Small pattern, mould and composites shops cut foam, resin board, carbon laminate and aluminium into domes, impellers and trimmed shells. Turning such parts over on a three-axis machine costs accuracy and hours. These shops need a five-axis gantry CNC router that finishes the top and all four sides in one clamping.

Parts are loaded from the front by overhead crane and held with the shop's clamps for 14 mm T-slots. Long cutters reach 215 mm beyond the spindle's face. The air is full of abrasive dust. The machine runs in a fenced cell with locked gates. The cabinet, supply units and fence stand outside the room given below.

| Need | Target or limit |
|---|---|
| Largest part | 1.7 × 1.7 m, 600 mm high, 2,000 kg |
| Part cut on five sides | 1.2 × 1.2 m, 600 mm high; square to the sides down to 120 mm above the table |
| Tool angle | tilt at least 100° each way; swivel at least 360° in all |
| Positioning speed | at least 15 m/min and 150°/s |
| Steady side force at the long cutter's tip | 450 N |
| Form error, 600 mm test dome | at most 0.2 mm |
| Spindle | at least 8 kW and 20,000 rpm; ISO 30 holders, 5 kg with cutter |
| Tools changed automatically | at least 6, up to 100 mm across |
| Table height | at most 900 mm |
| Room, all axes at their ends | 5.2 m long, 4.8 m wide, 4.7 m high |
| Mass | at most 7,000 kg |
| Supply | 380 V three-phase, 20 kW; air at 7 bar |
| Emergency stop | category 1, IEC 60204-1 |
| Volume and works cost | 20 a year; at most €80,000 each |

# The design

**What moves under two tonnes**

The first choice is whether the bridge or the part travels. I estimate a travelling bridge with saddle, ram and head at 2.6 t, and it needs a drive at each side, kept in step. A table of about 0.8 t with its 2 t load weighs 2.8 t. That is no lighter, but one screw between two rails drives it, and the columns can be bolted down. The price is floor length: 2,500 mm of travel plus a table of 1,948 mm over its bumpers is 4,448 mm, which the room allows. That travel also brings the table out in front of the ram for the crane. I fix the bridge and move the table.

The 900 mm table height sets the stack. From the floor it is 70 of foot gap, 200 leg, 250 bed tube, 100 of pads and guide, 140 of crossed frame tubes, 4 of seat and 40 of deck: 804 mm. The screw lies between the bed tubes, at 461 mm, so it adds nothing.

At 20 m/min a 25 mm lead turns at 800 rpm. A plain 50 mm shaft, fixed at one end and supported at the other over 2,726 mm, whirls near 1,270 rpm (60 × 2.45 × √(E/ρ) × d/4L²). At the usual four fifths of critical speed, 800 rpm needs a thread root of 39.4 mm, to be agreed with the screw's maker. A 10 mm lead would need 1,500 rpm even at the required 15 m/min, so it is out. The 19 N m servo gives 19 × 0.9 × 2π/0.025 = 4.3 kN. The turning screw, 42 kg, has the inertia of another 0.8 t (½ × 42 × 4π²), so the loaded table gains about 1.2 m/s². At two and a half times that, it brakes from rapid in about 20 mm. The buffers stand 33 mm past the range.

A solid steel deck of this size would weigh 1.15 t, all of it to be accelerated. I use eight slotted aluminium extrusions, 244 mm wide, on six joists whose seats are milled parallel to the guide pads.

**A bridge that must not twist**

The ram hangs 555 mm in front of the beam's axis, so torsion governs. The beam is a closed box, 300 × 600 mm, of 12 mm plate with seven diaphragms. Slit along one seam, the same plate would have under a seven-hundredth of the torsional stiffness. Saddle, ram and head, about 575 kg, put at most 3.1 kN m on it. At midspan that twists it 0.025 mrad, which moves the tip about 0.04 mm at table level. This is a fifth of the permitted form error, and counts in the sum below.

Cast iron would damp better. But walls of 20 mm, where plate needs 10 to 12, would add about half to the 3.7 t of base, columns and beam and break the mass limit. Patterns for a 4.1 m beam also can't be paid for by 20 machines a year. So the structure is S235: sawn hollow section for bed and table frame, laser-cut plate for the tapered columns. Guide pads are 30 mm bar, welded on. After stress relief 4 mm is milled off, and what is left standing forms the shoulder that aligns the rail. Column diaphragms go in before the outer wall closes the box.

X runs on a rack. A screw would need bearing seats and a motor at the ends of the beam, while a rack needs only a milled bar along its top. A 10:1 reducer and a 30 mm radius pinion give 11.5 × 0.9 × 10/0.03 = 3.45 kN. The tooth load on the reducer's shaft is 3.45/cos 20° = 3.7 kN, and 6.4 kN at the 6 kN peak, so I specify bearings for 6.6 kN. The supplier has to confirm that load at the teeth, 58 mm from the flange. Slots in the reducer plate set the mesh, but some play remains.

X covers 2,000 mm of work and 600 mm more. The extra length carries the spindle to a fixed eight-place carousel beside the right column, so the carousel needs no slide of its own.

**Holding up the ram**

Ram and head weigh about 335 kg, or 3.3 kN. The Z screw can push 9.5 × 0.9 × 2π/0.01 = 5.4 kN, but carrying the weight all day would use most of that. Two air cylinders, 50 mm bore with 20 mm rods, lift 990 N each at 6 bar and take 60% of it. The motor's brake holds the ram when power or air fails. People reach in below it, so the Z screw needs a second, spring-applied brake of 11 N m, twice the load's 3,300 × 0.01/2π. The screw's lower end has room for it, 150 mm wide between the guide blocks, but a longer journal, a bracket and the brake's own line through two chains have to be worked out.

The ram is 330 × 297 mm: a folded 8 mm shell closed by a 20 mm back plate. Rails and screw travel with it, while blocks and nut stay on the saddle.

**Two rotary axes and their cables**

A fork would support the spindle on both sides, but it puts an arm and a bearing on each side, which is wider near the part and dearer. I use one arm and let the tilt reducer's crossed-roller bearing carry the overhang.

The spindle is 292 mm long, with its nose 120 mm from the tilt axis, so the long cutter's lever is 335 mm. The required 450 N asks for 151 N m, and a 5 kg tool held level adds about 10. One arc minute of play in a worm gear would move the tip 0.1 mm, half the tolerance. Direct torque motors avoid that, but the cost limit rules them out. Strain wave reducers with belt stages give:

- tilt: 1.3 N m × 0.75 × 185 = 180 N m
- swivel: 2.4 N m × 0.75 × 120 = 216 N m

At 180°/s the tilt motor turns at 5,540 rpm, under its 6,000 limit. The belts put the motors beside the hollow shafts, which leaves the middle free for cables and hoses. These hang loose in the ram and twist with the swivel, then wind as a coil under the head's cover for the tilt. A slip-ring with fluid passages would allow endless turning, which nobody has asked for. Hardened pins stop the tilt at 115°. The swivel stops at 216°, and since that is more than half a turn each way, a loose drag ring sits between its pins.

The arm is milled from aluminium plate and the cover is printed in PETG. Neither would repay a mould or pattern at 20 a year.

**Dust, wiring and building it**

Bellows close the bed and the beam face. The Z rails and screw behind the ram have none; there the blocks' wipers must keep the dust out, which is a weak spot. Bellows above and below the saddle have to be worked out. An oil pump feeds all fourteen guide blocks and both ball nuts; the rack is greased by hand. Three energy chains carry the lines. The head's plugs sit behind a hatch in the ram's side, so the head can come off without pulling cable through the machine.

The base is levelled on twelve feet, then takes the Y drive and table. Columns and beam are bolted, squared and dowelled. The saddle receives the ram on the bench and is hung as one. Ground shims between the ball nuts' housings and their seats take up height errors. Shoulder, arm and spindle mount get their stop pins on the bench, before they meet the gears, so that no press load passes through a gear bearing.

**Check against the brief**

- Largest part: met. The deck is 1,952 × 1,880 mm, and the long cutter's tip rises to 761 mm above it. With 2,000 kg on it, the table puts 4.6 kN on each of six guide blocks, rated for 49.5 kN, and the drive gives it 1.2 m/s².
- Five sides: met. A level tool gets down to 96 mm above the table and can face parts 1,330 mm wide. Low on the left and right sides, the cylinder lugs come within 42 mm of a tall part, so deeper pockets there need a longer tool.
- Angles: met, ±110° and 426° in all.
- Speed: met, 20 m/min and 180°/s.
- Side force: met on drive torque, 161 N m against 180 at the tilt axis. Full spindle torque on a 28 mm cutter asks for 172 N m, which passes 180 once a heavy tool's weight is added, and on a 20 mm cutter for 241. So the controller slows the feed once the spindle's torque passes 500 N times the cutter's radius, 5 N m at 20 mm. That keeps the tilt axis to 500 × 0.335 + 10 = 178 N m, but the cut's radial force comes on top and the 0.75 is assumed. So the tilt servo's own current needs a limit too.
- Form error: not met by the sum, and to be tested. Mesh play in X and wind-up in the reducers, which have no encoders on their outputs, are the weak points. Play of 0.1 mm, beam twist of 0.04 and tilt wind-up of 0.08 under 50 N (50 × 0.335²/67,000) make 0.22 mm. A reducer with two pinions, preloaded against each other on a longer rack, must take the play out of X, which leaves 0.12; its room on the saddle's shelf and the rack's length have to be worked out. Bending of ram and columns, give in the guides, heat and the rotary axes' alignment are still to be added to that. Finishing cuts must be light.
- Spindle: to be confirmed. I specify 9 kW and 24,000 rpm, but have no catalogue unit this short yet. Without one, the head must be redrawn for a longer spindle. I estimate that its release piston beats the springs by only about 5% at 7 bar, and seal friction alone can eat that margin. So a booster with a tank, beside the cabinet, lifts the machine's air to 9 bar, for 1.05 × 9/7 = 1.35 times the spring force, and I specify the spindle and valves for it. Low air pressure will still stop tool changes.
- Tools: places and size met, with eight places and cutters up to 120 mm; the change itself is to be tested with the booster, given that thin margin at 7 bar.
- Table height: met, 804 mm.
- Room: met, about 4.55 × 4.25 m and 4.2 m high.
- Mass: met by estimate, 6,000 kg; the first machine will be weighed.
- Supply: not shown. Spindle and servos add up to 17.4 kW at their shafts and are not all at full load together, but losses, chiller and 24 V supply come on top. The highest joint input has to be worked out, and the drives limited to suit.
- Stop: to be tested. The drives brake first, then five brakes fall in and torque goes off. Only one of them holds the ram, which isn't enough above people. If power fails at rapid near the end of travel, the loaded table may reach its buffer, whose rubber has yet to be sized for the blow. The table also passes the columns with 24 mm to spare, so the locked fence is essential.
- Works cost: not costed. Quotes and shop hours must be added up against the €80,000 before release. Stock tube and plate, the rack, geared rotary axes and the absence of encoders on their outputs serve it.

**Not yet in the model that follows**

- Second Z brake: holds up release.
- Preloaded pinions and longer rack on X: hold up release.
- Bellows for the Z rails and screw: hold up release.

design.py (build123d, millimetres) builds the pieces and their assembly, and ends with product, the parts list, where each made piece names the folder of its shop programs. Its other words: bodies: what moves as one, the first standing still; joins: how the copies of a body hold; joints: a tree, each at 0 in the pose drawn; couples: gears, screws, belts and cables; followers: pushed along until they touch; cables: drawn only; order: each copy with the way it comes from, and how far; show: about six seconds of the product at work; pushed: stays until it is moved on; slings: cloth or cord fast to two bodies; carries: the load of its use; yearly: how many are made in a year; spec: the ratings, loads, sizes and flows of such a product; drives: what moves each axis; tools: tool points with their payload; unit: two parts of one bought reducer or screw; tolerances: datums, sizes and fits that matter, by piece. Part 1 of 6:

FILE: design.py
"""Five-axis fixed-bridge CNC router with a moving table.

Chains of axes: bed > Y > table, and bridge > X > saddle > Z > ram > C > head > A > spindle.
x runs along the beam from the machine's middle, y along the bed from the saddle's face, z up from the floor.
"""

from collections import defaultdict, namedtuple
from contextlib import contextmanager
from functools import cache, wraps
from math import acos, asin, atan, cos, degrees, hypot, pi, radians, sin, sqrt, tan

from build123d import *


Section = namedtuple("Section", "w h wall")
Taper = namedtuple("Taper", "foot top height wall")  # foot and top: (x0, x1, y0, y1)
Servo = namedtuple("Servo", "flange lip length pilot pcd screw shaft reach")
BallScrew = namedtuple("BallScrew", "d lead span nut_d nut_l flange_d flange_t pcd screw seat_w seat_h servo")
Planetary = namedtuple("Planetary", "d length pilot pcd screw shaft reach ratio servo")
StrainWave = namedtuple("StrainWave", "d pcd screw pilot out_d out_h out_pcd out_screw hollow shaft ratio teeth belt servo")
Chain = namedtuple("Chain", "w h radius pitch fixed moving split lift")

# Stock
PAD, PLATE = 24, 19  # 25 and 20 mm steel, ground on both faces
SEAT, LOW_SEAT, DATUM = 26, 21, 4  # 30 and 25 mm bar; DATUM is milled off after welding, and where it stays it is a guide's shoulder
CAP, RIB, LUG, SKIN, DUCT = 6, 10, 20, 2, 3
VENT, PLAY, PRESS, LEAD_IN = 9, 0.05, 0.02, 0.5
EDGE_BREAK = 0.4  # at 45 degrees, on the cut edges of large pieces that a hand or cable meets
DOWEL, DOWEL_L, STOP_PIN_OUT, HARDENED = 12, 40, 9, True
STOP_PIN, FIXED_STOP_PIN = (8, 24, HARDENED), (DOWEL, DOWEL_L, HARDENED)  # the stops of C and A

# Profile rails of size 35 and their flanged blocks
RAIL_SECTION = [(17, 0), (17, 8), (12, 13), (12, 16), (17, 21), (17, 26), (14, 29)]
RAIL_H, RAIL_PITCH, RAIL_SINK, RAIL_PAD_W, GUIDE_H = 29, 80, 12, 70, 48
Y_PAD_L, X_PAD_L = 1760, 2000  # the pads under these rails are laid in two lengths
RAIL_GROOVE, BLOCK_DATUM = (-17, 20), 10  # wedges in the gap press a rail on its shoulder while it is screwed down
BLOCK_W, BLOCK_L, BLOCK_BODY, BLOCK_FLANGE, BLOCK_HOLES = 100, 112, (68, 80), 13, (82, 62)

X_POSE, X_MIN, X_MAX = 125, -1000, 1600  # 2000 of work, and 600 more that reach 10 past the tool change
Y_POSE, Y_MIN, Y_MAX = -860, -1500, 1000
Z_DOWN, Z_UP = 600, 400
C_POSE, C_LIMIT, A_POSE, A_LIMIT = 21, 213, 58, 110
RAPID, SWING, OVERRUN, C_OVERRUN, A_OVERRUN = 333, 180, 15, 3, 5
SWITCH_GAP, SWITCH_PAST, SWITCH_OUT = 2, 3, 21  # a limit switch trips that far past the travel's end, before the buffer

# Motors and gearing
Y_SERVO = Servo(180, 18, 240, 114.3, 200, 12, 35, 79)
X_SERVO = Servo(130, 12, 205, 110, 145, 8, 22, 57)
Z_SERVO = Servo(130, 12, 190, 110, 145, 8, 22, 57)
C_SERVO = Servo(80, 8, 140, 70, 90, 6, 19, 30)
A_SERVO = Servo(80, 8, 92, 70, 90, 6, 14, 30)
CAROUSEL_SERVO = Servo(60, 7, 100, 50, 70, 5, 14, 30)
PLUG_AT, PLUG_H = (0.25, 0.55), 16  # power and encoder socket, as shares of the motor's length
KEY_W, KEY_H, KEY_L, PINION_KEY_L = {14: 5, 19: 6, 20: 6, 22: 6, 25: 8, 32: 10, 35: 10}, 2.5, 22, 36  # ISO 773
Y_SCREW = BallScrew(50, 25, 2726, 75, 110, 110, 16, 93, 10, 120, 133, Y_SERVO)
Z_SCREW = BallScrew(40, 10, 1180, 63, 93, 93, 14, 78, 8, 100, 84, Z_SERVO)
NUT_HOLES = (-45, -15, 15, 45)  # and opposite: the eight-hole flange of DIN 69051-5
X_REDUCER = Planetary(120, 135, 90, 108, 8, 32, 70, 10, X_SERVO)
CAROUSEL_REDUCER = Planetary(90, 110, 60, 76, 6, 20, 50, 25, CAROUSEL_SERVO)
C_GEAR = StrainWave(170, 158, 6, 144, 140, 32, 122, 6, 46, 59, 80, (60, 40), 450, C_SERVO)
A_GEAR = StrainWave(142, 132, 5, 120, 115, 16, 100, 5, 36, 45, 100, (48, 26), 425, A_SERVO)
GEAR_FLANGE, GEAR_H, GEAR_SCREWS, OUTPUT_SCREWS, OUTPUT_RECESS = 20, 30, 12, 16, (70, 3)
SLEEVE_GAP, SLEEVE_WALL, SLEEVE_RIM, SLEEVE_FLOAT = 1, 2, 4, 0.2
BELT_PITCH, BELT_W, BELT_T, PITCH_LINE, PULLEY_W, PULLEY_AT = 5, 15, 1.7, 0.57, 18, 33  # HTD 5M
POST_H, MOTOR_PLATE_T, MOTOR_PLATE_X, MOTOR_PLATE_W, POSTS, POSTS_X, TENSION = 55, 8, (-44, 50), 146, (60, 124), 6, 4

# Ends of both ball screws, measured from the shoulder toward the motor
CENTRE_H, JOURNAL, COLLAR_D, COLLAR_L, STUB_D, STUB_L, THREAD_L = 70, 30, 40, 10, 22, 45, 24
BEARING_D, BEARING_L, RACE_D, SPACER_L, LOCKNUT_D, LOCKNUT_L = 62, 32, 46, 16, 48, 16
TAIL_AT, TAIL_L = 18, 16  # the far bearing, which can slide 8 each way in its housing
JOURNAL_L, COUPLING_D, COUPLING_L, COUPLING_GRIP = 70, 70, 80, 35
HOUSING_W, HOUSING_L, HOUSING_FOOT, HOUSING_D, HOUSING_BORE, HOUSING_BOLTS = 140, 45, 45, 92, 54, 114
CAP_T, CAP_PCD, BUFFER_T, NUT_HOUSING_L, NUT_BOLTS_ALONG, NUT_BOLT_EDGE = 10, 76, 20, 70, 40, 15
CAP_GAP, SHIM, HOOD_W, HOOD_BEND, HOOD_FROM, HOOD_FOOT, HOOD_SCREWS = 0.2, 3, 102, 35, 60, 20, (126, 50)

# Bed and cross base
FLOOR_GAP, BED_FRONT, BED_L, BED_X = 70, -2100, 3700, 410
BED_TUBE, LEG_TUBE, BASE_TUBE = Section(200, 250, 10), Section(200, 200, 10), Section(200, 120, 10)
CROSS_TUBE, RISER_TUBE, BRACE_TUBE = Section(250, 100, 8), Section(200, 80, 8), Section(100, 120, 8)
CROSS_Y, BEARING_PLATE = (-1570, -1000, -400, 230, 900, 1163), (160, 60)
THRUST_PLATE = (150, 220)
Y_MOTOR_PLATE, Y_MOTOR_SEAT_H, Y_MOTOR_BOLTS, Y_MOTOR_DOWELS, Y_RAIL_L = 200, 80, (160, 44), 100, 3440
LEG_L, LEG_Y, BASE_L, BASE_SPREAD, STUB_SPREAD = 1110, (-1585, 1480), 3070, 245, 615
BRACE_ANGLE, BRACE_FOOT, COLUMN_FOOT_X = 35, 45, 1440
FOOT_LUG, FOOT_LUG_T, FOOT_LUG_Z, FOOT_OUT, GUSSET_H = (95, 120), 25, 78, 55, 67
END_W, END_TOP, END_KNEE, END_BEVEL, END_DEPTH, END_SCREWS = 1146, 609, 430, 40, 70, (470, 540)
SKIRT_L, SKIRT_Z, SKIRT_LAP, SKIRT_LEGS, SKIRT_SCREWS = 1830, 395, 40, [(45, 68), (-45, 58)], 560
SWITCH_PLATE = (70, 115)

# Yellow rails with their trip rope
GUARD_D, GUARD_WALL, GUARD_BEND, GUARD_X, GUARD_Y, GUARD_Z = 34, 3, 100, 1005, (-2550, -80), (410, 680)
GUARD_POSTS, GUARD_ARM_Z, GUARD_ARM_BEND, GUARD_FLANGE, GUARD_BOLTS = (-1910, -400), 315, 70, (120, 70), 84
GUARD_ARM_WALL, GUARD_FLANGE_T = 6, 15  # the lower rail bears a man who steps up on it
COPE, ROPE_Z, ROPE_TAB, ROPE_SWITCH = 10, 564, (55, 28), (80, 40, 36)
ROPE_D, ROPE_PULLEY, ROPE_LIFT, TENSIONER_L = 4, 42, 10, 220

# Table
TABLE_W, TABLE_L, PLANKS, PLANK_H, TRIM_T, FRAME_INSET = 1952, 1880, 8, 40, 6, 40
T_SLOT, SLOT_PITCH, KEYHOLE = (14, 23, 11, 10), 122, 33  # DIN 650 size 14: neck, width, neck's depth, height; a DIN 508 nut drops through the keyhole
PLANK_WALL, KEYHOLE_IN, PLANK_SEAT = 10, 130, (20, 4)
LOWER_TUBE, UPPER_TUBE, RUNNER_TUBE, BUMPER_TUBE = Section(120, 80, 8), Section(100, 60, 8), Section(60, 80, 6), Section(40, 40, 3)
RUNNER_X, JOISTS, Y_BLOCKS, TABLE_PAD, NUT_PAD = (-660, -410, 0, 410, 660), 6, (-375, 0, 375), (120, 870), (140, 450)

# Bellows
CLOTH, BELLOWS_FRAME, BELLOWS_TAB, BELLOWS_BAR = 2, 8, 20, 25
BED_BELLOWS_W, BED_BELLOWS_H, BED_PLEAT, BED_FOLDS, BED_BELLOWS_SCREWS = 1090, 82, 30, 48, (-500, -250, 250, 500)
BEAM_BELLOWS_Y, BEAM_BELLOWS_H, BEAM_PLEAT, BEAM_FOLDS, BEAM_BELLOWS_SCREWS = (-34, 84), 645, 70, (26, 22), (-260, 0, 260)
SLIDER, SLIDER_FOLDS, SLIDER_PLAY, BELLOWS_GUIDE_T = (22, 60), 3, 0.5, 5

# Columns, measured from the foot of the inner face
COLUMN_X, COLUMN_Y = 1000, 215
COLUMN = Taper((0, 535, -280, 280), (0, 375, -170, 170), 1914, 12)
FOOT_FLANGE_X, FOOT_FLANGE_W, FOOT_BOLTS_X, FOOT_BOLTS_Y, FOOT_DOWELS_X = (-25, 550), 690, (30, 185, 340, 495), 315, (110, 420)
TOP_FLANGE_X, TOP_FLANGE_W, TOP_BOLTS_X, TOP_BOLTS_Y, TOP_DOWELS_X = (-330, 740), 360, (-290, -170, -50, 440, 570, 700), 148, (-230, 635)
KNEE_TUBE, KNEE_DROP, KNEE_ANGLE = Section(250, 200, 10), 360, 37
FOOT_OPENING, DIAPHRAGM_Z, CABLE_WAY, LOOM_X = (420, 440), (600, 1080, 1560), (180, 200), 190
PANEL, PANEL_AT, PANEL_LAP, OUTLET, OUTLET_Z = (340, 460), (-255, 310), 30, (130, 70), 1780
SIGNAL_Y, COUPLER_Y, ENTRY_Y, HOSE_AT, PANEL_BOARD = -10, -75, -150, (-75, -80), (-75, 50)
ROUND_SOCKET, ROUND_PITCH, ROUND_Y, COLUMN_BUTTON = 20, 40, 110, (250, 960)  # M23 receptacles with M20x1.5 shanks, four by four
SOCKET_CUT, SOCKET_SCREWS, GLAND_D, HOSE_D = (112, 36), (130, 35), 40, 32  # Han 24 B; M40 gland
EARTH_X, EARTH_Y, EARTH_H, LIP = (-75, -25), (122, 250), 7, 2  # on the panel and on the column; lip of the grommets
BOARD, BOARD_HOLES, STANDOFF = (100, 50, 1.6), (90, 40), (4.2, 10)
BOARD_PLUGS, BOARD_PLUG_H = [(15, 15), (-30, -15), (-10, -15), (10, -15), (30, -15)], 9  # the trunk's and four sensors'

# Beam
BEAM_BOX, BEAM_L, BEAM_FACE, X_RAIL_L, X_RAILS = Section(300, 600, 12), 4100, 95, 4000, 450
BEAM_CHORD, BEAM_CHORD_L = Section(300, 50, 6), 1330
BEAM_RIBS, BEAM_RIB_HOLE, BEAM_COVER_LIP = (-1375, -1000, -500, 0, 500, 1000, 1375), (140, 380), 40
PLUG_WELDS, PLUG_WELD_D, BEAM_LIP = (-225, -75, 75, 225), 20, 10
MODULE, PINION_TEETH, PINION_HUB, RACK_H, RACK_TEETH, RACK_LEFT, BACKLASH = 2, 30, (54, 16), 24, 440, 192, 0.1
RACK_Y, RACK_PAD_W, RACK_HOLE_IN, RACK_HOLE_TEETH = 133, 30, 8, 20
STOP, STRIKER_W, X_BUFFER = 40, 50, (30, 20)

# Saddle, measured from its middle
SADDLE_W, SADDLE_Z, SADDLE_NECK, SADDLE_SHOULDER, X_BLOCKS = 740, (2195, 2930), 640, 2845, 600
Z_RAILS, Z_BLOCKS, Z_NUT, RISER_Z, Z_RISER = 250, (2280, 2850), 2712, (2205, 2925), Section(100, 80, 8)
X_DRIVE, SHELF_Z, SHELF, SHELF_HOLE, SHELF_RIB, REDUCER_PLATE, REDUCER_BOLTS = -220, 2860, (200, 240), 90, (80, 45), (190, 140), (160, 90)
CYLINDER_X, CYLINDER_Y, CYLINDER_Z, CYLINDER_L, CYLINDER_D, CYLINDER_BORE, CYLINDER_NOSE = 265, -215, 2440, 1295, 56, 50, 36
CYLINDER_CAP, DUCT_STUDS = (62, 40), (-170, -135)
CYLINDER_PORT, ROD_D, ROD_L, ROD_THREAD, BRACKET_W, BRACKET_D, STEADY_Z = 36, 20, 1260, 16, 60, 90, 2860
LUG_Z, LUG_W, LUG_H, LUG_EYE, LUG_BOLTS = 1877, 66, 94, 56, (36, 64)
DUCT_X, DUCT_REAR, DUCT_H, DUCT_OPEN, DUCT_POST, DUCT_BOLTS, DUCT_BOLTS_AT, DUCT_BOARD = (320, 450), 406, (115, 95), 120, (80, 290), (50, 50), 40, (40, 82)

# Energy chains: fixed and moving are the straight runs, split is the length that stays still, lift the height of the moving end's bracket
X_CHAIN, X_CHAIN_Y, X_CHAIN_END, X_TRAY = Chain(105, 50, 85, 56, 900, 1285, 560, 30), 346, 260, (-1600, 1100)
Z_CHAIN, Z_CHAIN_Y, Z_CHAIN_Z = Chain(105, 50, 140, 56, 574, 910, 1444, 6), -256, 2450
Y_CHAIN, Y_CHAIN_X, Y_CHAIN_AT, Y_TRAY = Chain(70, 35, 75, 46, 416, 966, 230, 0), 700, 706, (-940, 1680)
LANE, CHAIN_WALL, CHAIN_PAD, CHAIN_EAR, CHAIN_SCREWS, TRAY_H, TRAY_W, TRAY_TUBE, X_TRAY_FEET = 11, 8, 30, 16, 36, 45, 156, Section(50, 50, 3), (-1450, -650, 150, 950)

# Ram, measured from the foot of the C axis
RAM_Y, RAM_Z, RAM_W, RAM_H, RAM_FRONT, RAM_WALL, RAM_BEND = -310, 1760, 330, 1840, 140, 8, 10
Z_RAIL_L, RAM_TAIL, RAM_OPENING, HEAD_BOLTS = 1760, (150, 72), (304, 200), ((-120, 0, 120), 118)
RAM_SEAT, RAM_CLAMPING, HEAD_DOWELS_X = 16, (100, 650, 1100, 1550), 120  # the back plate is 20 thick beside its seats, and has holes to clamp it by
HATCH, HATCH_Z, HATCH_LAP = (270, 230), 375, 25
PLUG_HATCH, PLUG_SHELF_Z, PLUG_SHELF_Y, PLUGS_Y, HOOD_H, SHELF_STUDS = (5, 1305), 1440, (-110, 30), (-70, -10), 70, (-110, 110)
ELBOW_TOP, ELBOW_ARM, ELBOW_DROP, ELBOW_DEPTH, ELBOW_HOLE, RAM_INLET = 3490, 104, 162, 80, (20, 36), (96, 60)

# Head, measured from where A crosses C
PIVOT_Z, ARM_W, ARM_TOP, ARM_LOW, ARM_BACK, ARM_DEPTH, ARM_WALL, ARM_FLOOR, ARM_CORNERS = 1500, 168, 250, 82, 75, 85, 8, 12, (20, 50)
ARM_WEB, A_STOP_R, ARM_STUD, WINDOW_R = 42, 88.5, (184, 38), 12  # the floor round the gear; the stop pin's distance from A
DRAG_RING, DRAG_LUG, DRAG_PIN_R, DRAG_PIN_TURN, C_STOP_R = (140.5, 186, 9.5), (106, 20), 77, -150, 102
COIL_R, COIL_Y, COIL_PITCH, COIL_QUARTERS, COIL_BEND, BUNDLE_PCD = 58, -170, 22, 11, 26, 14  # the spindle's lines
BUNDLE_D, BUNDLE_X, A_LINES_X, A_LINES_PITCH, HARNESS_CLAMP, SQUEEZE = 20, 5, -9, 7, (10, 20), 0.5
SHOULDER_H, CHANNEL_W, CHANNEL_FLOOR, SHOULDER_BOLTS, SHOULDER_DOWELS, HEAD_DOWEL = 58, 40, 8, ((205, 229), 116), (217, 80), (6, 20)
COVER_FRONT, COVER_WALL, COVER_LAP, COVER_EDGE, COVER_SCREWS, BADGE, BADGE_Z = 250, 3.5, 16, 22, (0, 190), (64, 56), 60
COVER_CHIN, SPINDLE_DOWEL_Z, TAIL_SCREWS = (45, 25), 70, (72, 72)
SPINDLE_W, SPINDLE_BEVEL, SPINDLE_Z, SPINDLE_NOSE, SPINDLE_BOLTS, MOUNT_D = 116, 14, (-70, 120, 172), 120, (132, 60), 164
TAPER_D, TAPER_L, HOLDER_L, TOOL_TIP, CUTTER_SHANK, CUTTER_D = 31.75, 48, 62, 335, 20, 28  # ISO 30 socket, 7:24
TAPER_END, STUD, COLLET = TAPER_D - TAPER_L * 7 / 24, (13, 24), (33, 23.5, 40)  # DIN 69872 stud, ER32 collet
STUD_FLANGE, STUD_NECK, STUD_HEAD = (17, 4), 9, 5
CLAW_D, CLAW_WAIST, CLAW_BORE, CLAW_HOOKS, CLAW_ANGLE, CLAW_OPEN, DRAWBAR_STROKE = 25, 17, 22, (62, 84), 70, 2.4, 6
DRAWBAR_D, DRAWBAR_SPRINGS, DRAWBAR_SPRING_D = 12, (105, 215), 25

# Carousel, measured from its axis
CAROUSEL_X, POCKET_R, POCKETS, CAROUSEL_Z, DISC_Z, DISC_D, DISC_T, DISC_PCD, DISC_PILOT = 1790, 200, 8, 665, 965, 320, 10, 27, 14
POST_D, POST_BORE, POST_FLANGE, POST_PCD, POST_L, POST_BEARING, SHAFT_D = 85, 50, (130, 20), 108, 285, (40, 68, 15), 46
POST_COLLAR, POCKET_SENSOR, POCKET_SENSOR_X = (92, 60), (18, 70, 15), 20
FORK, FORK_NOSE, FORK_SCREWS, HOLDER_FLANGE, SHAFT_SCREW_Z = (90, 70, 10), 18, (145, 36), (50, 44), 26  # DIN 69871 flange and groove
BRACKET_X, BRACKET_Z, BRACKET_BOLTS, BRACKET_BOLTS_X, CHEEKS, CHEEK_NOSE = (1240, 1840), (490, 660), (100, 100), 1400, (-70, 10), (50, 130)
CAROUSEL_SHELF, STAY, STAY_AT, STAY_SCREWS, STAY_LAP = (-110, 85, -79, 220), (20, 50), (-90, 280), 28, 60  # cutters up to 120 across pass the stay
LOW_GUARD, TOP_GUARD, TOP_GUARD_Z, GUARD_LIPS, TOP_LIP, GUARD_SCREWS = (-110, 315, -130, 220), (-110, 275, -130, 270), 1078, (32, 18), (70, 70), (140, 140)
CARRIER, CARRIER_T, CARRIER_HOLE = (-105, 245, -100, 250), 8, 200
SETTER_X, SETTER_NOSE, SETTER_SHELF, SETTER_SCREWS = 1275, (-30, 80), 70, 50
PUMP, PUMP_AT, VALVES, VALVES_AT, VALVE_PITCH = (90, 110, 85), (165, 560), (50, 140, 35), (150, 573), 22

# Oil distributors under the table's block pads and on the saddle
OILER, OIL_PORTS, TABLE_OILER, SADDLE_OILER = (24, 104, 18), (72, 12), (41, 200), (205, 2600)

# Console, measured from the front of its base
CONSOLE_AT, CONSOLE_TURN, STAND_W, STAND_L, STAND_H, STAND_RAMP, WHEEL_D, WHEEL_Y = (-1786, -2120, 0), 6, 490, 390, 85, 150, 60, 440
PEDESTAL_LOW = Taper((-118, 118, 168, 360), (-80, 80, 225, 360), 225, DUCT)
PEDESTAL_HIGH = Taper(PEDESTAL_LOW.top, (-125, 125, 120, 235), 510, DUCT)
STAND_PLATE, STAND_PLATE_Y, STAND_PLATE_Z, AXLE_EDGE = (110, 30), (125, 325), 5, 14
CASE, FRONT_T, CASE_AT, CASE_TILT, CASE_BEND, NECK_X, NECK, CONDUIT, CONDUIT_AT = (510, 482, 150), 4, (0, 60, 917), 27, 20, 70, (50, 148), 44, 110
SCREEN_PANEL, SCREEN_PANEL_Y, KEY_PANEL, KEY_PANEL_Y, PANEL_RIM, SCREEN, SCREEN_X = (420, 220), 345, (420, 180), 125, 16, (235, 175), -75
HOSE_WAY = [(-1846, -1383), (-1556, -1271), (-1474, -1040), (-994, -1267)]
STOP_BUTTON, HANDLE, HANDLE_AT, PENDANT_AT = (-165, -40), (180, 45, 22), (345, -70), (85, -95)

# Levels that follow from the sizes above
BED_MID, BED_Z = BED_FRONT + BED_L / 2, FLOOR_GAP + LEG_TUBE.h
BED_TOP, BED_SIDE, BASE_TOP = BED_Z + BED_TUBE.h, BED_X + BED_TUBE.w / 2, FLOOR_GAP + BASE_TUBE.h
CROSS_TOP = BED_Z + CROSS_TUBE.h
Y_SCREW_Z, Y_MOTOR_AT = CROSS_TOP + LOW_SEAT + CENTRE_H, CROSS_Y[-1] + CROSS_TUBE.w / 2 + LOW_SEAT + PLATE
TABLE_Z = BED_TOP + SEAT + GUIDE_H + SEAT
DECK_Z = TABLE_Z + LOWER_TUBE.h + UPPER_TUBE.h
PLANK_Z = DECK_Z + PLANK_SEAT[1]
BELLOWS_SCREW_Z = END_TOP - BED_PLEAT / 2
COLUMN_Z = BASE_TOP + 2 * PAD
COLUMN_TOP = COLUMN_Z + COLUMN.height
BEAM_Z = COLUMN_TOP + 2 * PAD
BEAM_Y, BEAM_MID, BEAM_TOP = BEAM_FACE + BEAM_BOX.w / 2, BEAM_Z + BEAM_BOX.h / 2, BEAM_Z + BEAM_BOX.h
SADDLE_BACK = BEAM_FACE - SEAT - GUIDE_H
SADDLE_FACE = SADDLE_BACK - PAD
RAM_BACK = SADDLE_FACE - Z_RISER.h - SEAT - GUIDE_H - RAM_Y
RAM_L = RAM_H - 4 * PLATE
TOOTH, PINION_R = pi * MODULE, MODULE * PINION_TEETH / 2
PINION_Y = RACK_Y + RACK_H - MODULE + PINION_R
X_CHAIN_Z = BEAM_TOP + TRAY_TUBE.h + DUCT + X_CHAIN.h / 2 + X_CHAIN.radius
X_CHAIN_AT = X_POSE + X_CHAIN_END - X_CHAIN.moving
Y_TRAY_Z = BASE_TOP + TRAY_TUBE.h
Y_CHAIN_Z = Y_TRAY_Z + DUCT + Y_CHAIN.h / 2 + Y_CHAIN.radius
DUCT_TOP, DUCT_MID = X_CHAIN_Z + X_CHAIN.radius + X_CHAIN.h / 2 + X_CHAIN.lift + DUCT, sum(DUCT_X) / 2
DUCT_FRONT = Z_CHAIN_Y + Z_CHAIN.radius - Z_CHAIN.h / 2 - DUCT
ELBOW_FRONT = DUCT_FRONT - 2 * Z_CHAIN.radius - Z_CHAIN.lift
SOCKET_X = -LOOM_X - PANEL_AT[0]
CHANNEL_Z = ARM_TOP - SHOULDER_H + CHANNEL_FLOOR + CHANNEL_W / 2
MOUNT_T = ARM_BACK + ARM_FLOOR - A_GEAR.out_h - SPINDLE_W / 2
DRAG = C_LIMIT + C_OVERRUN - 180 + degrees(asin((DRAG_LUG[1] + DOWEL) / 2 / C_STOP_R))
DRIVE_END = COLLAR_L + JOURNAL_L + STUB_L + COUPLING_L - 2 * COUPLING_GRIP
Y_THREAD_REAR, Z_THREAD_TOP = Y_MOTOR_AT - DRIVE_END - Y_SERVO.reach, RAM_H - DRIVE_END - Z_SERVO.reach
X_SWITCHES = STRIKER_W + 2 * (OVERRUN + X_BUFFER[1] - SWITCH_PAST)
Y_SWITCHES = (Y_MIN - NUT_HOUSING_L / 2 - SWITCH_PAST, Y_MAX + NUT_HOUSING_L / 2 + SWITCH_PAST)
Y_SWITCH_X = Y_SCREW.seat_w / 2 + SWITCH_GAP + SWITCH_OUT
Z_SWITCHES = (RAM_Z + Z_THREAD_TOP - Z_SCREW.span + Z_UP + SWITCH_PAST, RAM_Z + Z_THREAD_TOP - Z_DOWN - SWITCH_PAST)

# ISO metric screws by size: pitch, clearance hole, head, counterbore, key
Metric = namedtuple("Metric", "pitch hole head sink key")
M = {3: Metric(0.5, 3.4, 5.5, 6.5, 2.5), 4: Metric(0.7, 4.5, 7, 8, 3), 5: Metric(0.8, 5.5, 8.5, 10, 4), 6: Metric(1, 6.6, 10, 11, 5),
     8: Metric(1.25, 9, 13, 14, 6), 10: Metric(1.5, 11, 16, 18, 8), 12: Metric(1.75, 13.5, 18, 20, 10), 20: Metric(2.5, 22, 30, 33, 17)}
BUTTON_HEAD, NUT = {4: (7.6, 2.2, 2.5), 5: (9.5, 2.75, 3)}, {5: (8, 4.7), 6: (10, 5.2), 16: (24, 14.8), 24: (36, 21.5)}
WASHER = {6: (6.4, 12, 1.6), 10: (10.5, 20, 2)}

STEEL, SHEET, C45, ALUMINIUM = "mild steel S235", "steel DC01", "steel C45", "aluminium 6061-T6"
GREY, WHITE, YELLOW, GREEN, ORANGE, BLACK = "#55646f paint", "#dfe6e8 paint", "#f0bd35 paint", "#22a045 paint", "#e2452a paint", "#17191c paint"
BLACKENED, BRIGHT, NYLON, DECK = "blackened steel", "steel", "#121315 plastic", "#7f929b paint"
UP, DOWN, RIGHT, LEFT, BACK, FRONT = (0, 0, 1), (0, 0, -1), (1, 0, 0), (-1, 0, 0), (0, 1, 0), (0, -1, 0)
SIDES, CUT = (-1, 1), Mode.SUBTRACT


# ---------------------------------------------------------------- the list of pieces

PIECES, HOLES, REBATES, STOCK, DRAWING = {}, defaultdict(list), defaultdict(list), {}, []
AS_CUT, BROKEN = {}, {}  # a piece before its edges are broken, and those edges with their faces
Drilling = namedtuple("Drilling", "kind at out size depth sink pitch")


def piece(name, **facts):
    """Enters a piece in the list. Its holes and its stock are noted as it is built, for the screws and the programs."""

    def enter(make):
        @cache
        @wraps(make)
        def build():
            DRAWING.append(name)
            part = make()
            DRAWING.pop()
            return part

        build.name, PIECES[name] = name, facts
        return build

    return enter


def made(name, material=STEEL, finish=GREY):
    return piece(name, folder=name.lower().replace(" ", "_"), material=material, finish=finish)


def bought(name, sold_as, finish=BRIGHT, material="steel", **facts):
    return piece(name, bought=sold_as, finish=finish, material=material, **facts)


# ---------------------------------------------------------------- places and patterns


def facing(origin, normal=UP, x=None):
    """A plane that looks along normal; upright ones have their y up."""
    n = Vector(normal).normalized()
    return Plane(origin, x_dir=x or (RIGHT if abs(n.Z) > 0.999 else Vector(UP).cross(n)), z_dir=n)


def on(origin, normal=UP, x=None):
    return facing(origin, normal, x).location


def span(size, middle=0):
    return middle - size / 2, middle + size / 2


def grid(size, z=0, at=(0, 0)):
    return [(x, y, z) for x in span(size[0], at[0]) for y in span(size[1], at[1])]


def ring(d, count, z=0, start=0, at=(0, 0)):
    return [(at[0] + d / 2 * cos(a), at[1] + d / 2 * sin(a), z) for a in (radians(start + 360 * k / count) for k in range(count))]


def row(length, pitch):
    count = round(length / pitch)
    return [(k - (count - 1) / 2) * pitch for k in range(count)]


def corners(x0, x1, y0, y1):
    return [(x0, y0), (x1, y0), (x1, y1), (x0, y1)]


def mirrored(half):
    return [*half, *((-x, y) for x, y in reversed(half))]


def point(place, at=(0, 0, 0)):
    return (place * Pos(Vector(at))).position


def heading(place, way):
    return point(place, way) - place.position


# ---------------------------------------------------------------- features


def block(x, y, z, mode=Mode.ADD):
    with Locations((sum(x) / 2, sum(y) / 2, sum(z) / 2)):
        Box(abs(x[1] - x[0]), abs(y[1] - y[0]), abs(z[1] - z[0]), mode=mode)


def rounds(points, way, d, length, mode=Mode.ADD):
    with Locations(*[on(p, way) for p in points]):
        Cylinder(d / 2, length, align=(Align.CENTER, Align.CENTER, Align.MIN), mode=mode)


def disc(d, z0, z1, mode=Mode.ADD):
    rounds([(0, 0, min(z0, z1))], UP, d, abs(z1 - z0), mode)


def prism(outline, height, plane=Plane.XY, radius=0, mode=Mode.ADD):
    with BuildSketch(plane) as s:
        Polygon(*outline, align=None)
        if radius:
            fillet(s.vertices(), radius)
    extrude(s.sketch, height, dir=plane.z_dir, mode=mode)


def slab(size, height, at=(0, 0), plane=Plane.XY, radius=0, mode=Mode.ADD):
    prism(corners(*span(size[0], at[0]), *span(size[1], at[1])), height, plane, radius, mode)


def hexagon(flats, z0, z1, mode=Mode.ADD):
    prism([p[:2] for p in ring(flats / cos(pi / 6), 6)], z1 - z0, Plane.XY.offset(z0), mode=mode)


def turned(profile, lead_ins=(), mode=Mode.ADD):
    """A profile of (diameter, z) revolved about z, with a chamfer at the corners that lead_ins numbers."""
    with BuildSketch(Plane.XZ) as s:
        Polygon(*[(d / 2, z) for d, z in profile], align=None)
        for d, z in (profile[k] for k in lead_ins):
            chamfer(s.vertices().sort_by_distance((d / 2, z))[0], LEAD_IN)
    revolve(s.sketch, Axis.Z, mode=mode)
    STOCK[DRAWING[-1]] = [(round(2 * (e @ 0).X, 3), round((e @ 0).Z, 3)) for e in s.sketch.face().outer_wire().order_edges()]


def hollow_section(section, length, axis="X", mitres=(0, 0)):
    """A sawn length of EN 10219 tube, centred on the origin."""
    w, h, wall = section
    STOCK[DRAWING[-1]] = (section, length, axis, mitres)
    with BuildSketch(Plane.YZ if axis == "X" else Plane.XZ) as s:
        RectangleRounded(w, h, 2 * wall)
        RectangleRounded(w - 2 * wall, h - 2 * wall, wall, mode=CUT)
    extrude(s.sketch, length / 2 + w * any(mitres), both=True)
    if any(mitres):
        ends = [[(x + y * tan(radians(m)), y) for y in span(w + 2)] for x, m in zip(span(length), mitres)]
        for (a, b), far in zip(ends, span(length + 4 * w)):
            prism([a, b, (far, b[1]), (far, a[1])], 2 * h, Plane.XY.offset(-h), mode=CUT)


def flange(start, end, t, legs):
    """Folds legs of (angle, straight length, inside radius if not t) up from an edge of a sheet that lies to the left of start > end."""
    along = Vector(end) - Vector(start)
    plane = Plane(Vector(start), x_dir=(along.Y, -along.X, 0), z_dir=-along)
    at, way = Vector(0, t / 2), Vector(1, 0)
    across = lambda w: w.rotate(Axis.Z, 90) * (t / 2)
    with BuildSketch(plane) as s:
        with BuildLine():
            Line(at - across(way), at + across(way))
            for angle, length, radius in ((*leg, t)[:3] for leg in legs):
                centre = at + way.rotate(Axis.Z, 90 if angle > 0 else -90) * (radius + t / 2)
                swung = lambda p, share: centre + (p - centre).rotate(Axis.Z, angle * share)
                for edge in (at - across(way), at + across(way)):
                    ThreePointArc(edge, swung(edge, 0.5), swung(edge, 1))
                    Line(swung(edge, 1), swung(edge, 1) + way.rotate(Axis.Z, angle) * length)
                way = way.rotate(Axis.Z, angle)
                at = swung(at, 1) + way * length
            Line(at - across(way), at + across(way))
        make_face()
    extrude(s.sketch, along.length, dir=along.normalized())


def wall(start, end, t, height):
    """A square flange of that outside height."""
    flange(start, end, t, [(90, height - 2 * t)])


def edges_to_break(part, faces, edges_of):
    """Notes cut edges of those flat faces for the grinder."""
    AS_CUT[DRAWING[-1]], BROKEN[DRAWING[-1]] = part, [(face, edge) for face in faces for edge in edges_of(face)]
    return [edge for _, edge in BROKEN[DRAWING[-1]]]


def break_edges(part, faces, edges_of=Face.edges):
    chamfer(edges_to_break(part, faces, edges_of), EDGE_BREAK)


def break_outline(part, sides=(DOWN, UP)):
    """Chamfers the outline of a flat plate."""
    break_edges(part, [part.faces().filter_by(Plane.XY).sort_by(Axis((0, 0, 0), out))[-1] for out in sides], border)


def break_ends(part, axis=Axis.X):
    """Chamfers the sawn ends of a bar or tube."""
    faces = part.faces().sort_by(axis)
    break_edges(part, [faces[0], faces[-1]])


def break_rim(part, t, relief=0):
    """Chamfers the outline of a folded sheet, on both sides."""
    folds = part.faces().filter_by(GeomType.CYLINDER).edges()
    flats = [face for face in part.faces().filter_by(GeomType.PLANE) if face.area > t * face.outer_wire().length]
    break_edges(part, flats, lambda face: [edge for edge in border(face) if edge not in folds and edge.length > 2 * t + relief])


def border(face):
    return face.outer_wire().edges()


def rebate(x, y, z, out=UP):
    """A seat at z, sunk into the face that looks along out; it is finished after welding, in line with the weldment's other seats."""
    block(x, y, (z, z + out[2] * DATUM), CUT)
    REBATES[DRAWING[-1]].append((sorted(x), y, z))


def note(kind, points, out, size, depth, sink=0, pitch=0):
    HOLES[DRAWING[-1]] += [Drilling(kind, tuple(p), out, size, depth, sink, pitch) for p in points]


def drill(points, out, d, depth, kind="drill"):
    """Plain holes into the face that looks along out; kind may be "ream" or "bore"."""
    rounds(points, -Vector(out), d, depth, CUT)
    note(kind, points, out, d, depth)


def clear(points, out, m, depth, sink=0):
    """Clearance holes for metric screws, counterbored by sink."""
    rounds(points, -Vector(out), M[m].hole, depth, CUT)
    if sink:
        rounds(points, -Vector(out), M[m].sink, sink, CUT)
    note("clear", points, out, m, depth, sink)


def slots(points, m, depth, travel, angle=0):
    with BuildSketch(Plane.XY.offset(points[0][2])) as s:
        with Locations(*[p[:2] for p in points]):
            SlotCenterToCenter(travel, M[m].hole, rotation=angle)
    extrude(s.sketch, -depth, mode=CUT)
    note("slot", points, UP, m, depth)


def thread(male, d, pitch, start, end):
    PIECES[DRAWING[-1]].setdefault("threads", []).append({"male": male, "d": d, "pitch": pitch, "from": tuple(start), "to": tuple(end)})


def tap(points, out, m, depth, blind=False, pitch=None):
    """Tapped holes; a blind one is drilled three pitches deeper."""
    pitch = pitch or M[m].pitch
    rounds(points, -Vector(out), m, depth, CUT)
    if blind:
        rounds(points, -Vector(out), round(m - pitch, 1), depth + 3 * pitch, CUT)
    note("blind tap" if blind else "tap", points, out, m, depth, pitch=pitch)
    if "bought" in PIECES[DRAWING[-1]]:
        for p in points:
            thread(False, m, pitch, p, Vector(p) - Vector(out) * depth)


def key(d, z0, z1):
    block((0, d / 2 + KEY_H), span(KEY_W[d]), (z0, z1))


def keyed_bore(d, z0, z1):
    disc(d, z0, z1, CUT)
    block((0, d / 2 + KEY_H + 0.3), span(KEY_W[d]), (z0, z1), CUT)


# ---------------------------------------------------------------- fasteners; cap screws are grade 12.9


@cache
def cap_screw(m, length):
    @piece(f"Cap screw M{m}x{length}", bought=f"ISO4762 M{m}x{length}", finish=BLACKENED)
    def make_cap_screw():
        with BuildPart() as p:
            disc(m, -length, 0)
            disc(M[m].head, 0, m)
            hexagon(M[m].key, m / 2, m, CUT)
        return p.part

    return make_cap_screw


@cache
def button_screw(m, length):
    lock = "nylon patch" if m == 4 else "thread lock"  # the M4 screws pass through plastics, which thread lock cracks

    @piece(f"Button screw M{m}x{length} with {lock}", bought=f"ISO7380 M{m}x{length}")
    def make_button_screw():
        d, h, socket = BUTTON_HEAD[m]
        with BuildPart() as p:
            turned([(0, -length), (m, -length), (m, 0), (d, 0), (d, h / 5), (0.8 * d, 0.65 * h), (d / 2, h), (0, h)])
            hexagon(socket, h / 3, h, CUT)
        return p.part

    return make_button_screw


@cache
def hex_nut(m):
    flats, height = NUT[m]

    @piece(f"Nut M{m}", bought=f"ISO4032 M{m}", finish=BLACKENED)
    def make_nut():
        with BuildPart() as p:
            hexagon(flats, 0, height)
            disc(m, 0, height, CUT)
        return p.part

    return make_nut


@cache
def washer(m):
    bore, d, t = WASHER[m]

    @piece(f"Washer M{m}", bought=f"ISO7089 M{m}", finish=BLACKENED)
    def make_washer():
        with BuildPart() as p:
            turned(corners(bore, d, 0, t))
        return p.part

    return make_washer


@cache
def dowel(d, length, hardened=False):
    """A locating dowel, or a hardened one for a stop, which its press fit H7/p6 alone holds."""
    size = f"{d}x{length}"
    listed = bought(f"Hardened dowel {size}", f"hardened and ground dowel pin {size}, p6, 58 HRC") if hardened else piece(f"Dowel {size}", bought=f"ISO2338 {size}")

    @listed
    def make_dowel():
        with BuildPart() as p:
            disc(d + PRESS if hardened else d, 0, length)
            chamfer(p.edges().filter_by(GeomType.CIRCLE), d / 10)
        return p.part

    return make_dowel


@piece("Set screw M6x8 with thread lock", bought="ISO4026 M6x8", finish=BLACKENED)
def make_set_screw():
    with BuildPart() as p:
        disc(6, -8, 0)
        hexagon(3, -3, 0, CUT)
    return p.part


# ---------------------------------------------------------------- guides


def rail(length):
    with BuildPart() as p:
        prism(mirrored(RAIL_SECTION), length, Plane.XZ.offset(-length / 2))
        clear([(0, y, RAIL_H) for y in row(length, RAIL_PITCH)], UP, 8, RAIL_H, RAIL_SINK)
    return p.part


def rail_block(holes, z, out):
    with BuildPart() as p:
        block(span(BLOCK_BODY[0]), span(BLOCK_L), (7.5, GUIDE_H - 1))  # end caps with wipers
        block(span(BLOCK_W), span(BLOCK_BODY[1]), (GUIDE_H - BLOCK_FLANGE, GUIDE_H))
        prism(mirrored([(x + PLAY, z + (z == RAIL_H)) for x, z in RAIL_SECTION]), BLOCK_L, Plane.XZ.offset(-BLOCK_L / 2), mode=CUT)
        holes(grid(BLOCK_HOLES, z), out, 10 if holes is tap else 8, BLOCK_FLANGE)
    return p.part


@bought("Y rail", f"profile rail HGR35 x {Y_RAIL_L}")
def make_y_rail():
    return rail(Y_RAIL_L)


@bought("X rail", f"profile rail HGR35 x {X_RAIL_L}")
def make_x_rail():
    return rail(X_RAIL_L)


@bought("Z rail", f"profile rail HGR35 x {Z_RAIL_L}")
def make_z_rail():
    return rail(Z_RAIL_L)


@bought("Rail block", "profile rail block HGW35CC, preloaded", grams=1560)
def make_rail_block():
    return rail_block(tap, GUIDE_H, UP)


@bought("Z rail block", "profile rail block HGW35CB, screwed from the rail's side", grams=1560)
def make_z_rail_block():
    return rail_block(clear, GUIDE_H - BLOCK_FLANGE, DOWN)


# ---------------------------------------------------------------- motors, reducers and bearings


def servo(name, s, sold_as, grams):
    """The housing and the keyed shaft of a servo motor; the shaft points up from the flange."""

    @bought(f"{name} servo", sold_as, BLACK, "aluminium", grams=grams)
    def make_housing():
        flat, stack = sqrt(2) * (s.pcd / 2 - s.screw) - s.flange / 2, 0.75 * s.length
        with BuildPart() as p:
            slab((s.flange, s.flange), -s.lip, radius=s.screw)
            prism(mirrored([(flat, -s.flange / 2), (s.flange / 2, -flat), (s.flange / 2, flat), (flat, s.flange / 2)]), -stack)
            disc(0.8 * s.flange, -s.length, -stack)  # encoder
            chamfer(p.edges().group_by(Axis.Z)[0], s.screw)
            disc(s.pilot - PLAY, 0, 3)
            rounds([(0, s.flange / 2, -k * s.length) for k in PLUG_AT], BACK, s.flange / 5, PLUG_H)
            disc(s.shaft + PLAY, -stack, 3, CUT)
            clear(ring(s.pcd, 4, -s.lip, 45), DOWN, s.screw, s.lip)
        return p.part

    @bought(f"{name} servo shaft", sold_as)
    def make_shaft():
        with BuildPart() as p:
            disc(s.shaft, PLAY - 0.75 * s.length, s.reach)
            chamfer(p.edges().group_by(Axis.Z)[-1], LEAD_IN)
            key(s.shaft, s.reach - 2 - KEY_L, s.reach - 2)
        return p.part

    return make_housing, make_shaft


def planetary(name, g, sold_as, grams):
    """Housing, output shaft and input hub of a planetary reducer; the output points down from the flange."""
    s, hub = g.servo, g.length - g.servo.reach - 5

    @bought(f"{name} reducer", sold_as, "aluminium", grams=grams)
    def make_housing():
        with BuildPart() as p:
            disc(g.d, 0, g.length)
            disc(g.pilot - PLAY, -4, 0)
            slab((s.flange, s.flange), -25, plane=Plane.XY.offset(g.length), radius=s.screw)
            disc(s.pilot, g.length - 4, g.length, CUT)
            disc(2 * s.shaft + PLAY, hub - 10 - PLAY, g.length - 6 + PLAY, CUT)
            disc(1.5 * s.shaft, hub, g.length, CUT)
            disc(g.shaft + PLAY, -4, hub, CUT)
            tap(ring(g.pcd, 4, 0, 45), DOWN, g.screw, 2 * g.screw)
            tap(ring(s.pcd, 4, g.length, 45), UP, s.screw, 2 * s.screw)
        return p.part

    @bought(f"{name} reducer output", sold_as)
    def make_output():
        with BuildPart() as p:
            turned([(0, -g.reach), (g.shaft, -g.reach), (g.shaft, hub - 10), (2 * s.shaft, hub - 10), (2 * s.shaft, hub - PLAY), (0, hub - PLAY)], [1])
            if g is X_REDUCER:
                key(g.shaft, 2 - g.reach, 2 + PINION_KEY_L - g.reach)
            else:
                block((-g.shaft, 2 - g.shaft / 2), span(g.shaft), (-g.reach, KEY_L - g.reach), CUT)
        return p.part

    @bought(f"{name} reducer input", sold_as)
    def make_input():
        with BuildPart() as p:
            disc(2 * s.shaft, hub, g.length - 6)
            keyed_bore(s.shaft, hub + 4, g.length)
        return p.part

    return make_housing, make_output, make_input


def output_holes(g, z):
    return ring(g.out_pcd, OUTPUT_SCREWS, z, 180 / OUTPUT_SCREWS)


def strain_wave(name, g, sold_as):
    """Housing, output and hollow wave generator of a strain wave unit; the output points down through the wall that carries it."""
    top = GEAR_H - 6

    @bought(f"{name} gear housing", sold_as)
    def make_housing():
        with BuildPart() as p:
            disc(g.d, 0, GEAR_FLANGE)
            disc(g.pilot - PLAY, -5, GEAR_H)
            disc(g.out_d + PLAY, -5, top + PLAY, CUT)
            disc(g.shaft + PLAY, 0, GEAR_H, CUT)
            clear(ring(g.pcd, GEAR_SCREWS, GEAR_FLANGE, 15), UP, g.screw, GEAR_FLANGE)
        return p.part

    @bought(f"{name} gear output", sold_as, BLACKENED)
    def make_output():
        with BuildPart() as p:
            disc(g.out_d, -g.out_h, top)
            disc(g.shaft + PLAY, -PLAY, top, CUT)
            disc(g.hollow, -g.out_h, 0, CUT)
            disc(OUTPUT_RECESS[0], -g.out_h, OUTPUT_RECESS[1] - g.out_h, CUT)
            tap(output_holes(g, -g.out_h), DOWN, g.out_screw, 2 * g.out_screw)
        return p.part

    @bought(f"{name} wave generator", sold_as)
    def make_generator():
        with BuildPart() as p:
            disc(g.shaft, 0, PULLEY_AT + PULLEY_W)
            disc(g.hollow, 0, PULLEY_AT + PULLEY_W, CUT)
            block((-g.shaft, 1 - g.shaft / 2), span(g.shaft), (PULLEY_AT, PULLEY_AT + PULLEY_W), CUT)
        return p.part

    return make_housing, make_output, make_generator


def pulley_d(teeth):
    return teeth * BELT_PITCH / pi - 2 * PITCH_LINE


def belt_centres(g):
    free = g.belt - sum(g.teeth) * BELT_PITCH / 2
    return (free + sqrt(free**2 - 2 * (pulley_d(g.teeth[0]) - pulley_d(g.teeth[1])) ** 2)) / 4


def pulley(name, teeth, bore):
    @bought(name, f"timing pulley HTD 5M, {teeth} teeth, bore {bore}", "aluminium", "aluminium")
    def make_pulley():
        d = pulley_d(teeth)
        with BuildPart() as p:
            with BuildSketch():
                Circle(d / 2)
                with PolarLocations(d / 2 - 0.5, teeth):
                    Circle(1.6, mode=CUT)
            extrude(amount=PULLEY_W)
            for z in (0, PULLEY_W - 1):
                disc(d + 5, z, z + 1)
            keyed_bore(bore, 0, PULLEY_W) if bore in KEY_W else disc(bore, 0, PULLEY_W, CUT)
            tap([(-d / 2, 0, PULLEY_W / 2)], LEFT, 6, (d - bore) / 2 + 1)
        return p.part

    return make_pulley


def belt(name, g):
    @bought(name, f"toothed belt HTD {g.belt}-5M-{BELT_W}", "black rubber", "rubber")
    def make_belt():
        (big, small), apart = (pulley_d(n) / 2 for n in g.teeth), belt_centres(g)
        lean = acos((big - small) / apart)
        with BuildPart() as p:
            with BuildSketch():
                for more, mode in ((BELT_T, Mode.ADD), (0, CUT)):
                    a, b = (((r + more) * cos(lean) + x, (r + more) * sin(lean)) for r, x in ((big, 0), (small, apart)))
                    with BuildLine():
                        ThreePointArc(a, (-big - more, 0), (a[0], -a[1]))
                        Line((a[0], -a[1]), (b[0], -b[1]))
                        ThreePointArc((b[0], -b[1]), (apart + small + more, 0), b)
                        Line(b, a)
                    make_face(mode=mode)
            extrude(amount=BELT_W, dir=UP)
        return p.part

    return make_belt


def bearing(name, sold_as, bore, race, d, width):

    @bought(f"{name} outer ring", sold_as)
    def make_outer():
        with BuildPart() as p:
            turned(corners(race + PLAY, d, 0, width), [1, 2])
            disc((race + d) / 2 + PLAY, *span(width / 2 + PLAY, width / 2), CUT)
        return p.part

    @bought(f"{name} inner ring", sold_as)
    def make_inner():
        with BuildPart() as p:
            turned(corners(bore, race, 0, width), [0, 3])
            turned(corners(race, (race + d) / 2, *span(width / 2, width / 2)))
        return p.part

    return make_outer, make_inner


make_y_servo, make_y_servo_shaft = servo("Y", Y_SERVO, "AC servo motor 400 V 3 kW, 19 N m, 1500 rpm, absolute encoder, brake 43 N m", 17500)
make_x_servo, make_x_servo_shaft = servo("X", X_SERVO, "AC servo motor 400 V 1.8 kW, 11.5 N m, 1500 rpm, absolute encoder, brake 19 N m", 10000)
make_z_servo, make_z_servo_shaft = servo("Z", Z_SERVO, "AC servo motor 400 V 2 kW, 9.5 N m, 2000 rpm, absolute encoder, brake 16 N m", 9900)
make_c_servo, make_c_servo_shaft = servo("C", C_SERVO, "AC servo motor 750 W, 2.4 N m, 3000 rpm, 5000 at most, absolute encoder, brake 3.2 N m", 2600)
make_a_servo, make_a_servo_shaft = servo("A", A_SERVO, "flat AC servo motor 400 W, 1.3 N m, 3000 rpm, 6000 at most, absolute encoder, brake 1.6 N m", 1900)
make_carousel_servo, make_carousel_servo_shaft = servo("Carousel", CAROUSEL_SERVO, "AC servo motor 400 W, 1.3 N m, 3000 rpm, absolute encoder", 1200)
make_x_reducer, make_x_reducer_output, make_x_reducer_input = planetary("X", X_REDUCER, "planetary reducer size 120, 10:1, output shaft 32 on bearings for 6.6 kN radial, keyed input hub", 7500)
make_carousel_reducer, make_carousel_reducer_output, make_carousel_reducer_input = planetary("Carousel", CAROUSEL_REDUCER, "planetary reducer size 90, 25:1, keyed input hub", 2800)
make_c_gear_housing, make_c_gear_output, make_c_wave_generator = strain_wave("C", C_GEAR, "strain wave reducer SHG-40-80-2UH, 80:1, with crossed roller bearing and lip seals")
make_a_gear_housing, make_a_gear_output, make_a_wave_generator = strain_wave("A", A_GEAR, "strain wave reducer SHG-32-100-2UH, 100:1, with crossed roller bearing and lip seals")
make_c_gear_pulley, make_c_motor_pulley = pulley("C gear pulley", C_GEAR.teeth[0], C_GEAR.shaft), pulley("C motor pulley", C_GEAR.teeth[1], C_SERVO.shaft)
make_a_gear_pulley, make_a_motor_pulley = pulley("A gear pulley", A_GEAR.teeth[0], A_GEAR.shaft), pulley("A motor pulley", A_GEAR.teeth[1], A_SERVO.shaft)
make_c_belt, make_a_belt = belt("C belt", C_GEAR), belt("A belt", A_GEAR)
make_thrust_bearing_outer_ring, make_thrust_bearing_inner_ring = bearing("Thrust bearing", "screw support bearing pair 7602030 DB, 60 degrees, sealed, 30 x 62 x 32", JOURNAL, RACE_D, BEARING_D, BEARING_L)
make_tail_bearing_outer_ring, make_tail_bearing_inner_ring = bearing("Tail bearing", "ball bearing 6206-2RS, 30 x 62 x 16", JOURNAL, RACE_D, BEARING_D, TAIL_L)
make_post_bearing_outer_ring, make_post_bearing_inner_ring = bearing("Post bearing", "ball bearing 6008-2RS, 40 x 68 x 15", POST_BEARING[0], 54, *POST_BEARING[1:])


# ---------------------------------------------------------------- ball screws, rack and pinion


def nut_holes(b, z):
    return [at for angle in NUT_HOLES for at in ring(b.pcd, 2, z, angle)]

def ball_screw(name, b):
    """Screw, flanged nut and coupling. The thread runs up from z = 0; the motor is below."""
    sold_as = f"ball screw {b.d} x {b.lead}, lead {b.lead}, grade C5, with preloaded nut and machined ends"

    @bought(f"{name} ball screw", sold_as)
    def make_screw():
        end = COLLAR_L + JOURNAL_L
        with BuildPart() as p:
            disc(b.d, 0, b.span)
            disc(COLLAR_D, -COLLAR_L, b.span + TAIL_AT)
            disc(JOURNAL, -end, b.span + end)
            disc(STUB_D, -end - STUB_L, -end)
            key(STUB_D, 2 - end - STUB_L, 2 + KEY_L - end - STUB_L)
            thread(True, JOURNAL, 1.5, (0, 0, THREAD_L - end), (0, 0, -end))
            thread(True, JOURNAL, 1.5, (0, 0, b.span + end - THREAD_L), (0, 0, b.span + end))
        return p.part

    @bought(f"{name} ball nut", sold_as)
    def make_nut():
        with BuildPart() as p:
            disc(b.flange_d, -b.flange_t, 0)
            disc(b.nut_d - PLAY, 0, b.nut_l - b.flange_t)
            disc(b.d + 2 * PLAY, -b.flange_t, b.nut_l, CUT)
            clear(nut_holes(b, -b.flange_t), DOWN, b.screw, b.flange_t)
        return p.part

    @bought(f"{name} coupling", f"disc coupling {COUPLING_D} x {COUPLING_L}, keyed bores {b.servo.shaft} and {STUB_D}", "aluminium", "aluminium")
    def make_coupling():
        with BuildPart() as p:
            disc(COUPLING_D - 12, 0, COUPLING_L)
            for z, d in ((0, b.servo.shaft), (COUPLING_L - COUPLING_GRIP, STUB_D)):
                disc(COUPLING_D, z, z + COUPLING_GRIP)
                keyed_bore(d, z - 1, z + COUPLING_GRIP + 1)
                tap([(0, COUPLING_D / 2, z + COUPLING_GRIP / 2)], BACK, 6, (COUPLING_D - d) / 2 + 1)
        return p.part

    return make_screw, make_nut, make_coupling


make_y_ball_screw, make_y_ball_nut, make_y_coupling = ball_screw("Y", Y_SCREW)
make_z_ball_screw, make_z_ball_nut, make_z_coupling = ball_screw("Z", Z_SCREW)


@bought("Locknut", "precision locknut M30x1.5", BLACKENED)
def make_locknut():
    with BuildPart() as p:
        disc(LOCKNUT_D, 0, LOCKNUT_L)
        with PolarLocations(LOCKNUT_D / 2, 4):
            Box(4, 5, 2 * LOCKNUT_L, mode=CUT)
        tap([(0, 0, LOCKNUT_L)], UP, JOURNAL, LOCKNUT_L, pitch=1.5)
    return p.part


@bought("Ring buffer", "rubber buffer ring 90 x 54 x 20", "black rubber", "rubber")
def make_ring_buffer():
    with BuildPart() as p:
        turned(corners(HOUSING_BORE, 90, 0, BUFFER_T))
    return p.part


@bought("X buffer", "rubber buffer 30 x 20 with M8 stud", "black rubber", "rubber")
def make_x_buffer():
    with BuildPart() as p:
        disc(X_BUFFER[0], 0, X_BUFFER[1])
        disc(8, -14, 0)
        thread(True, 8, M[8].pitch, (0, 0, 0), (0, 0, -14))
    return p.part


def rack_holes(length):
    return row(length, RACK_HOLE_TEETH * TOOTH)


@bought("Rack", f"rack and pinion set, module {MODULE}, hardened and ground, 58 HRC")
def make_rack():
    flank, pitch_y = tan(radians(20)), RACK_H - MODULE
    half = [(TOOTH / 4 - BACKLASH / 4 - h * flank, pitch_y + h) for h in (-1.25 * MODULE, MODULE)]
    teeth = [(x + dx, y) for x in reversed(row(RACK_TEETH * TOOTH, TOOTH)) for dx, y in mirrored(half)]
    left, right = span(RACK_TEETH * TOOTH)
    with BuildPart() as p:
        prism([(left, 0), (right, 0), (right, half[0][1]), *teeth, (left, half[0][1])], RACK_H)
        clear([(x, RACK_HOLE_IN, RACK_H) for x in rack_holes(right - left)], UP, 6, RACK_H, 7)
    return p.part


@bought("Pinion", f"rack and pinion set, module {MODULE}, hardened and ground, 58 HRC")
def make_pinion():
    base, root, tip = PINION_R * cos(radians(20)), PINION_R - 1.25 * MODULE, PINION_R + MODULE
    involute = lambda r: tan(a := acos(min(base / r, 1))) - a
    flank = [(r, (TOOTH - BACKLASH) / (4 * PINION_R) + involute(PINION_R) - involute(r)) for r in (root, base, PINION_R - 1, PINION_R, PINION_R + 1, tip)]
    tooth = [*((r, -a) for r, a in flank), *reversed(flank)]
    with BuildPart() as p:
        prism([(r * cos(a + 2 * pi * k / PINION_TEETH), r * sin(a + 2 * pi * k / PINION_TEETH)) for k in range(PINION_TEETH) for r, a in tooth], RACK_H)
        disc(PINION_HUB[0], RACK_H, RACK_H + PINION_HUB[1])
        keyed_bore(X_REDUCER.shaft, 0, RACK_H + PINION_HUB[1])
        tap([(-PINION_HUB[0] / 2, 0, RACK_H + PINION_HUB[1] / 2)], LEFT, 6, (PINION_HUB[0] - X_REDUCER.shaft) / 2 + 1)
    return p.part


# ---------------------------------------------------------------- balance cylinders and feet

AIR_CYLINDER = "air cylinder, bore 50, stroke 1200, nose M36x2, 6 bar"


@bought("Balance cylinder", AIR_CYLINDER, "aluminium", "aluminium", grams=2600)
def make_balance_cylinder():
    with BuildPart() as p:
        disc(CYLINDER_D - 2, 0, CYLINDER_L)
        disc(CYLINDER_D, 0, 30)
        disc(CYLINDER_CAP[0], CYLINDER_L - CYLINDER_CAP[1], CYLINDER_L)
        chamfer(p.edges().group_by(Axis.Z)[-1], 4)
        disc(CYLINDER_NOSE, -36, 0)
        thread(True, CYLINDER_NOSE, 2, (0, 0, 0), (0, 0, -36))
        disc(CYLINDER_BORE, 30, CYLINDER_L - 30, CUT)
        disc(ROD_D + 2 * PLAY, -36, 30, CUT)
        disc(6, CYLINDER_L - 30, CYLINDER_L, CUT)  # breather
        rounds([(0, 0, CYLINDER_PORT)], BACK, 8, CYLINDER_D, CUT)  # air port
    return p.part


@bought("Balance rod", AIR_CYLINDER, "chrome", grams=3400)
def make_balance_rod():
    with BuildPart() as p:
        disc(ROD_THREAD, -40, 0)
        thread(True, ROD_THREAD, 2, (0, 0, 0), (0, 0, -40))
        disc(ROD_D, 0, ROD_L)
        disc(30, 0, 8)
        hexagon(27, 40, 66)  # floating joint
        disc(CYLINDER_BORE - 2 * PLAY, ROD_L, ROD_L + 30)
    return p.part


@bought("Cylinder nut", "cylinder nose nut M36x2", BLACKENED)
def make_cylinder_nut():
    with BuildPart() as p:
        hexagon(46, 0, 12)
        tap([(0, 0, 12)], UP, CYLINDER_NOSE, 12, pitch=2)
    return p.part


@bought("Levelling foot", "machine levelling foot M24 x 110, pad 80", BLACKENED)
def make_levelling_foot():
    with BuildPart() as p:
        turned([(0, 0), (80, 0), (80, 12), (36, 24), (24, 24), (24, 135), (0, 135)])
        hexagon(30, 24, 36)
        thread(True, 24, 3, (0, 0, 36), (0, 0, 135))
    return p.part


# ---------------------------------------------------------------- spindle and tool, about the A axis

# A short spindle for five-axis heads: its water jacket does without the fan, ducts and terminal box of an air-cooled one. Full power from 12000 rpm.
SPINDLE = "electrospindle motor 380 V 9 kW, 7.2 N m, 24000 rpm, liquid cooled, ISO 30 drawbar released by air at 9 bar, encoder, tool and heat sensors"
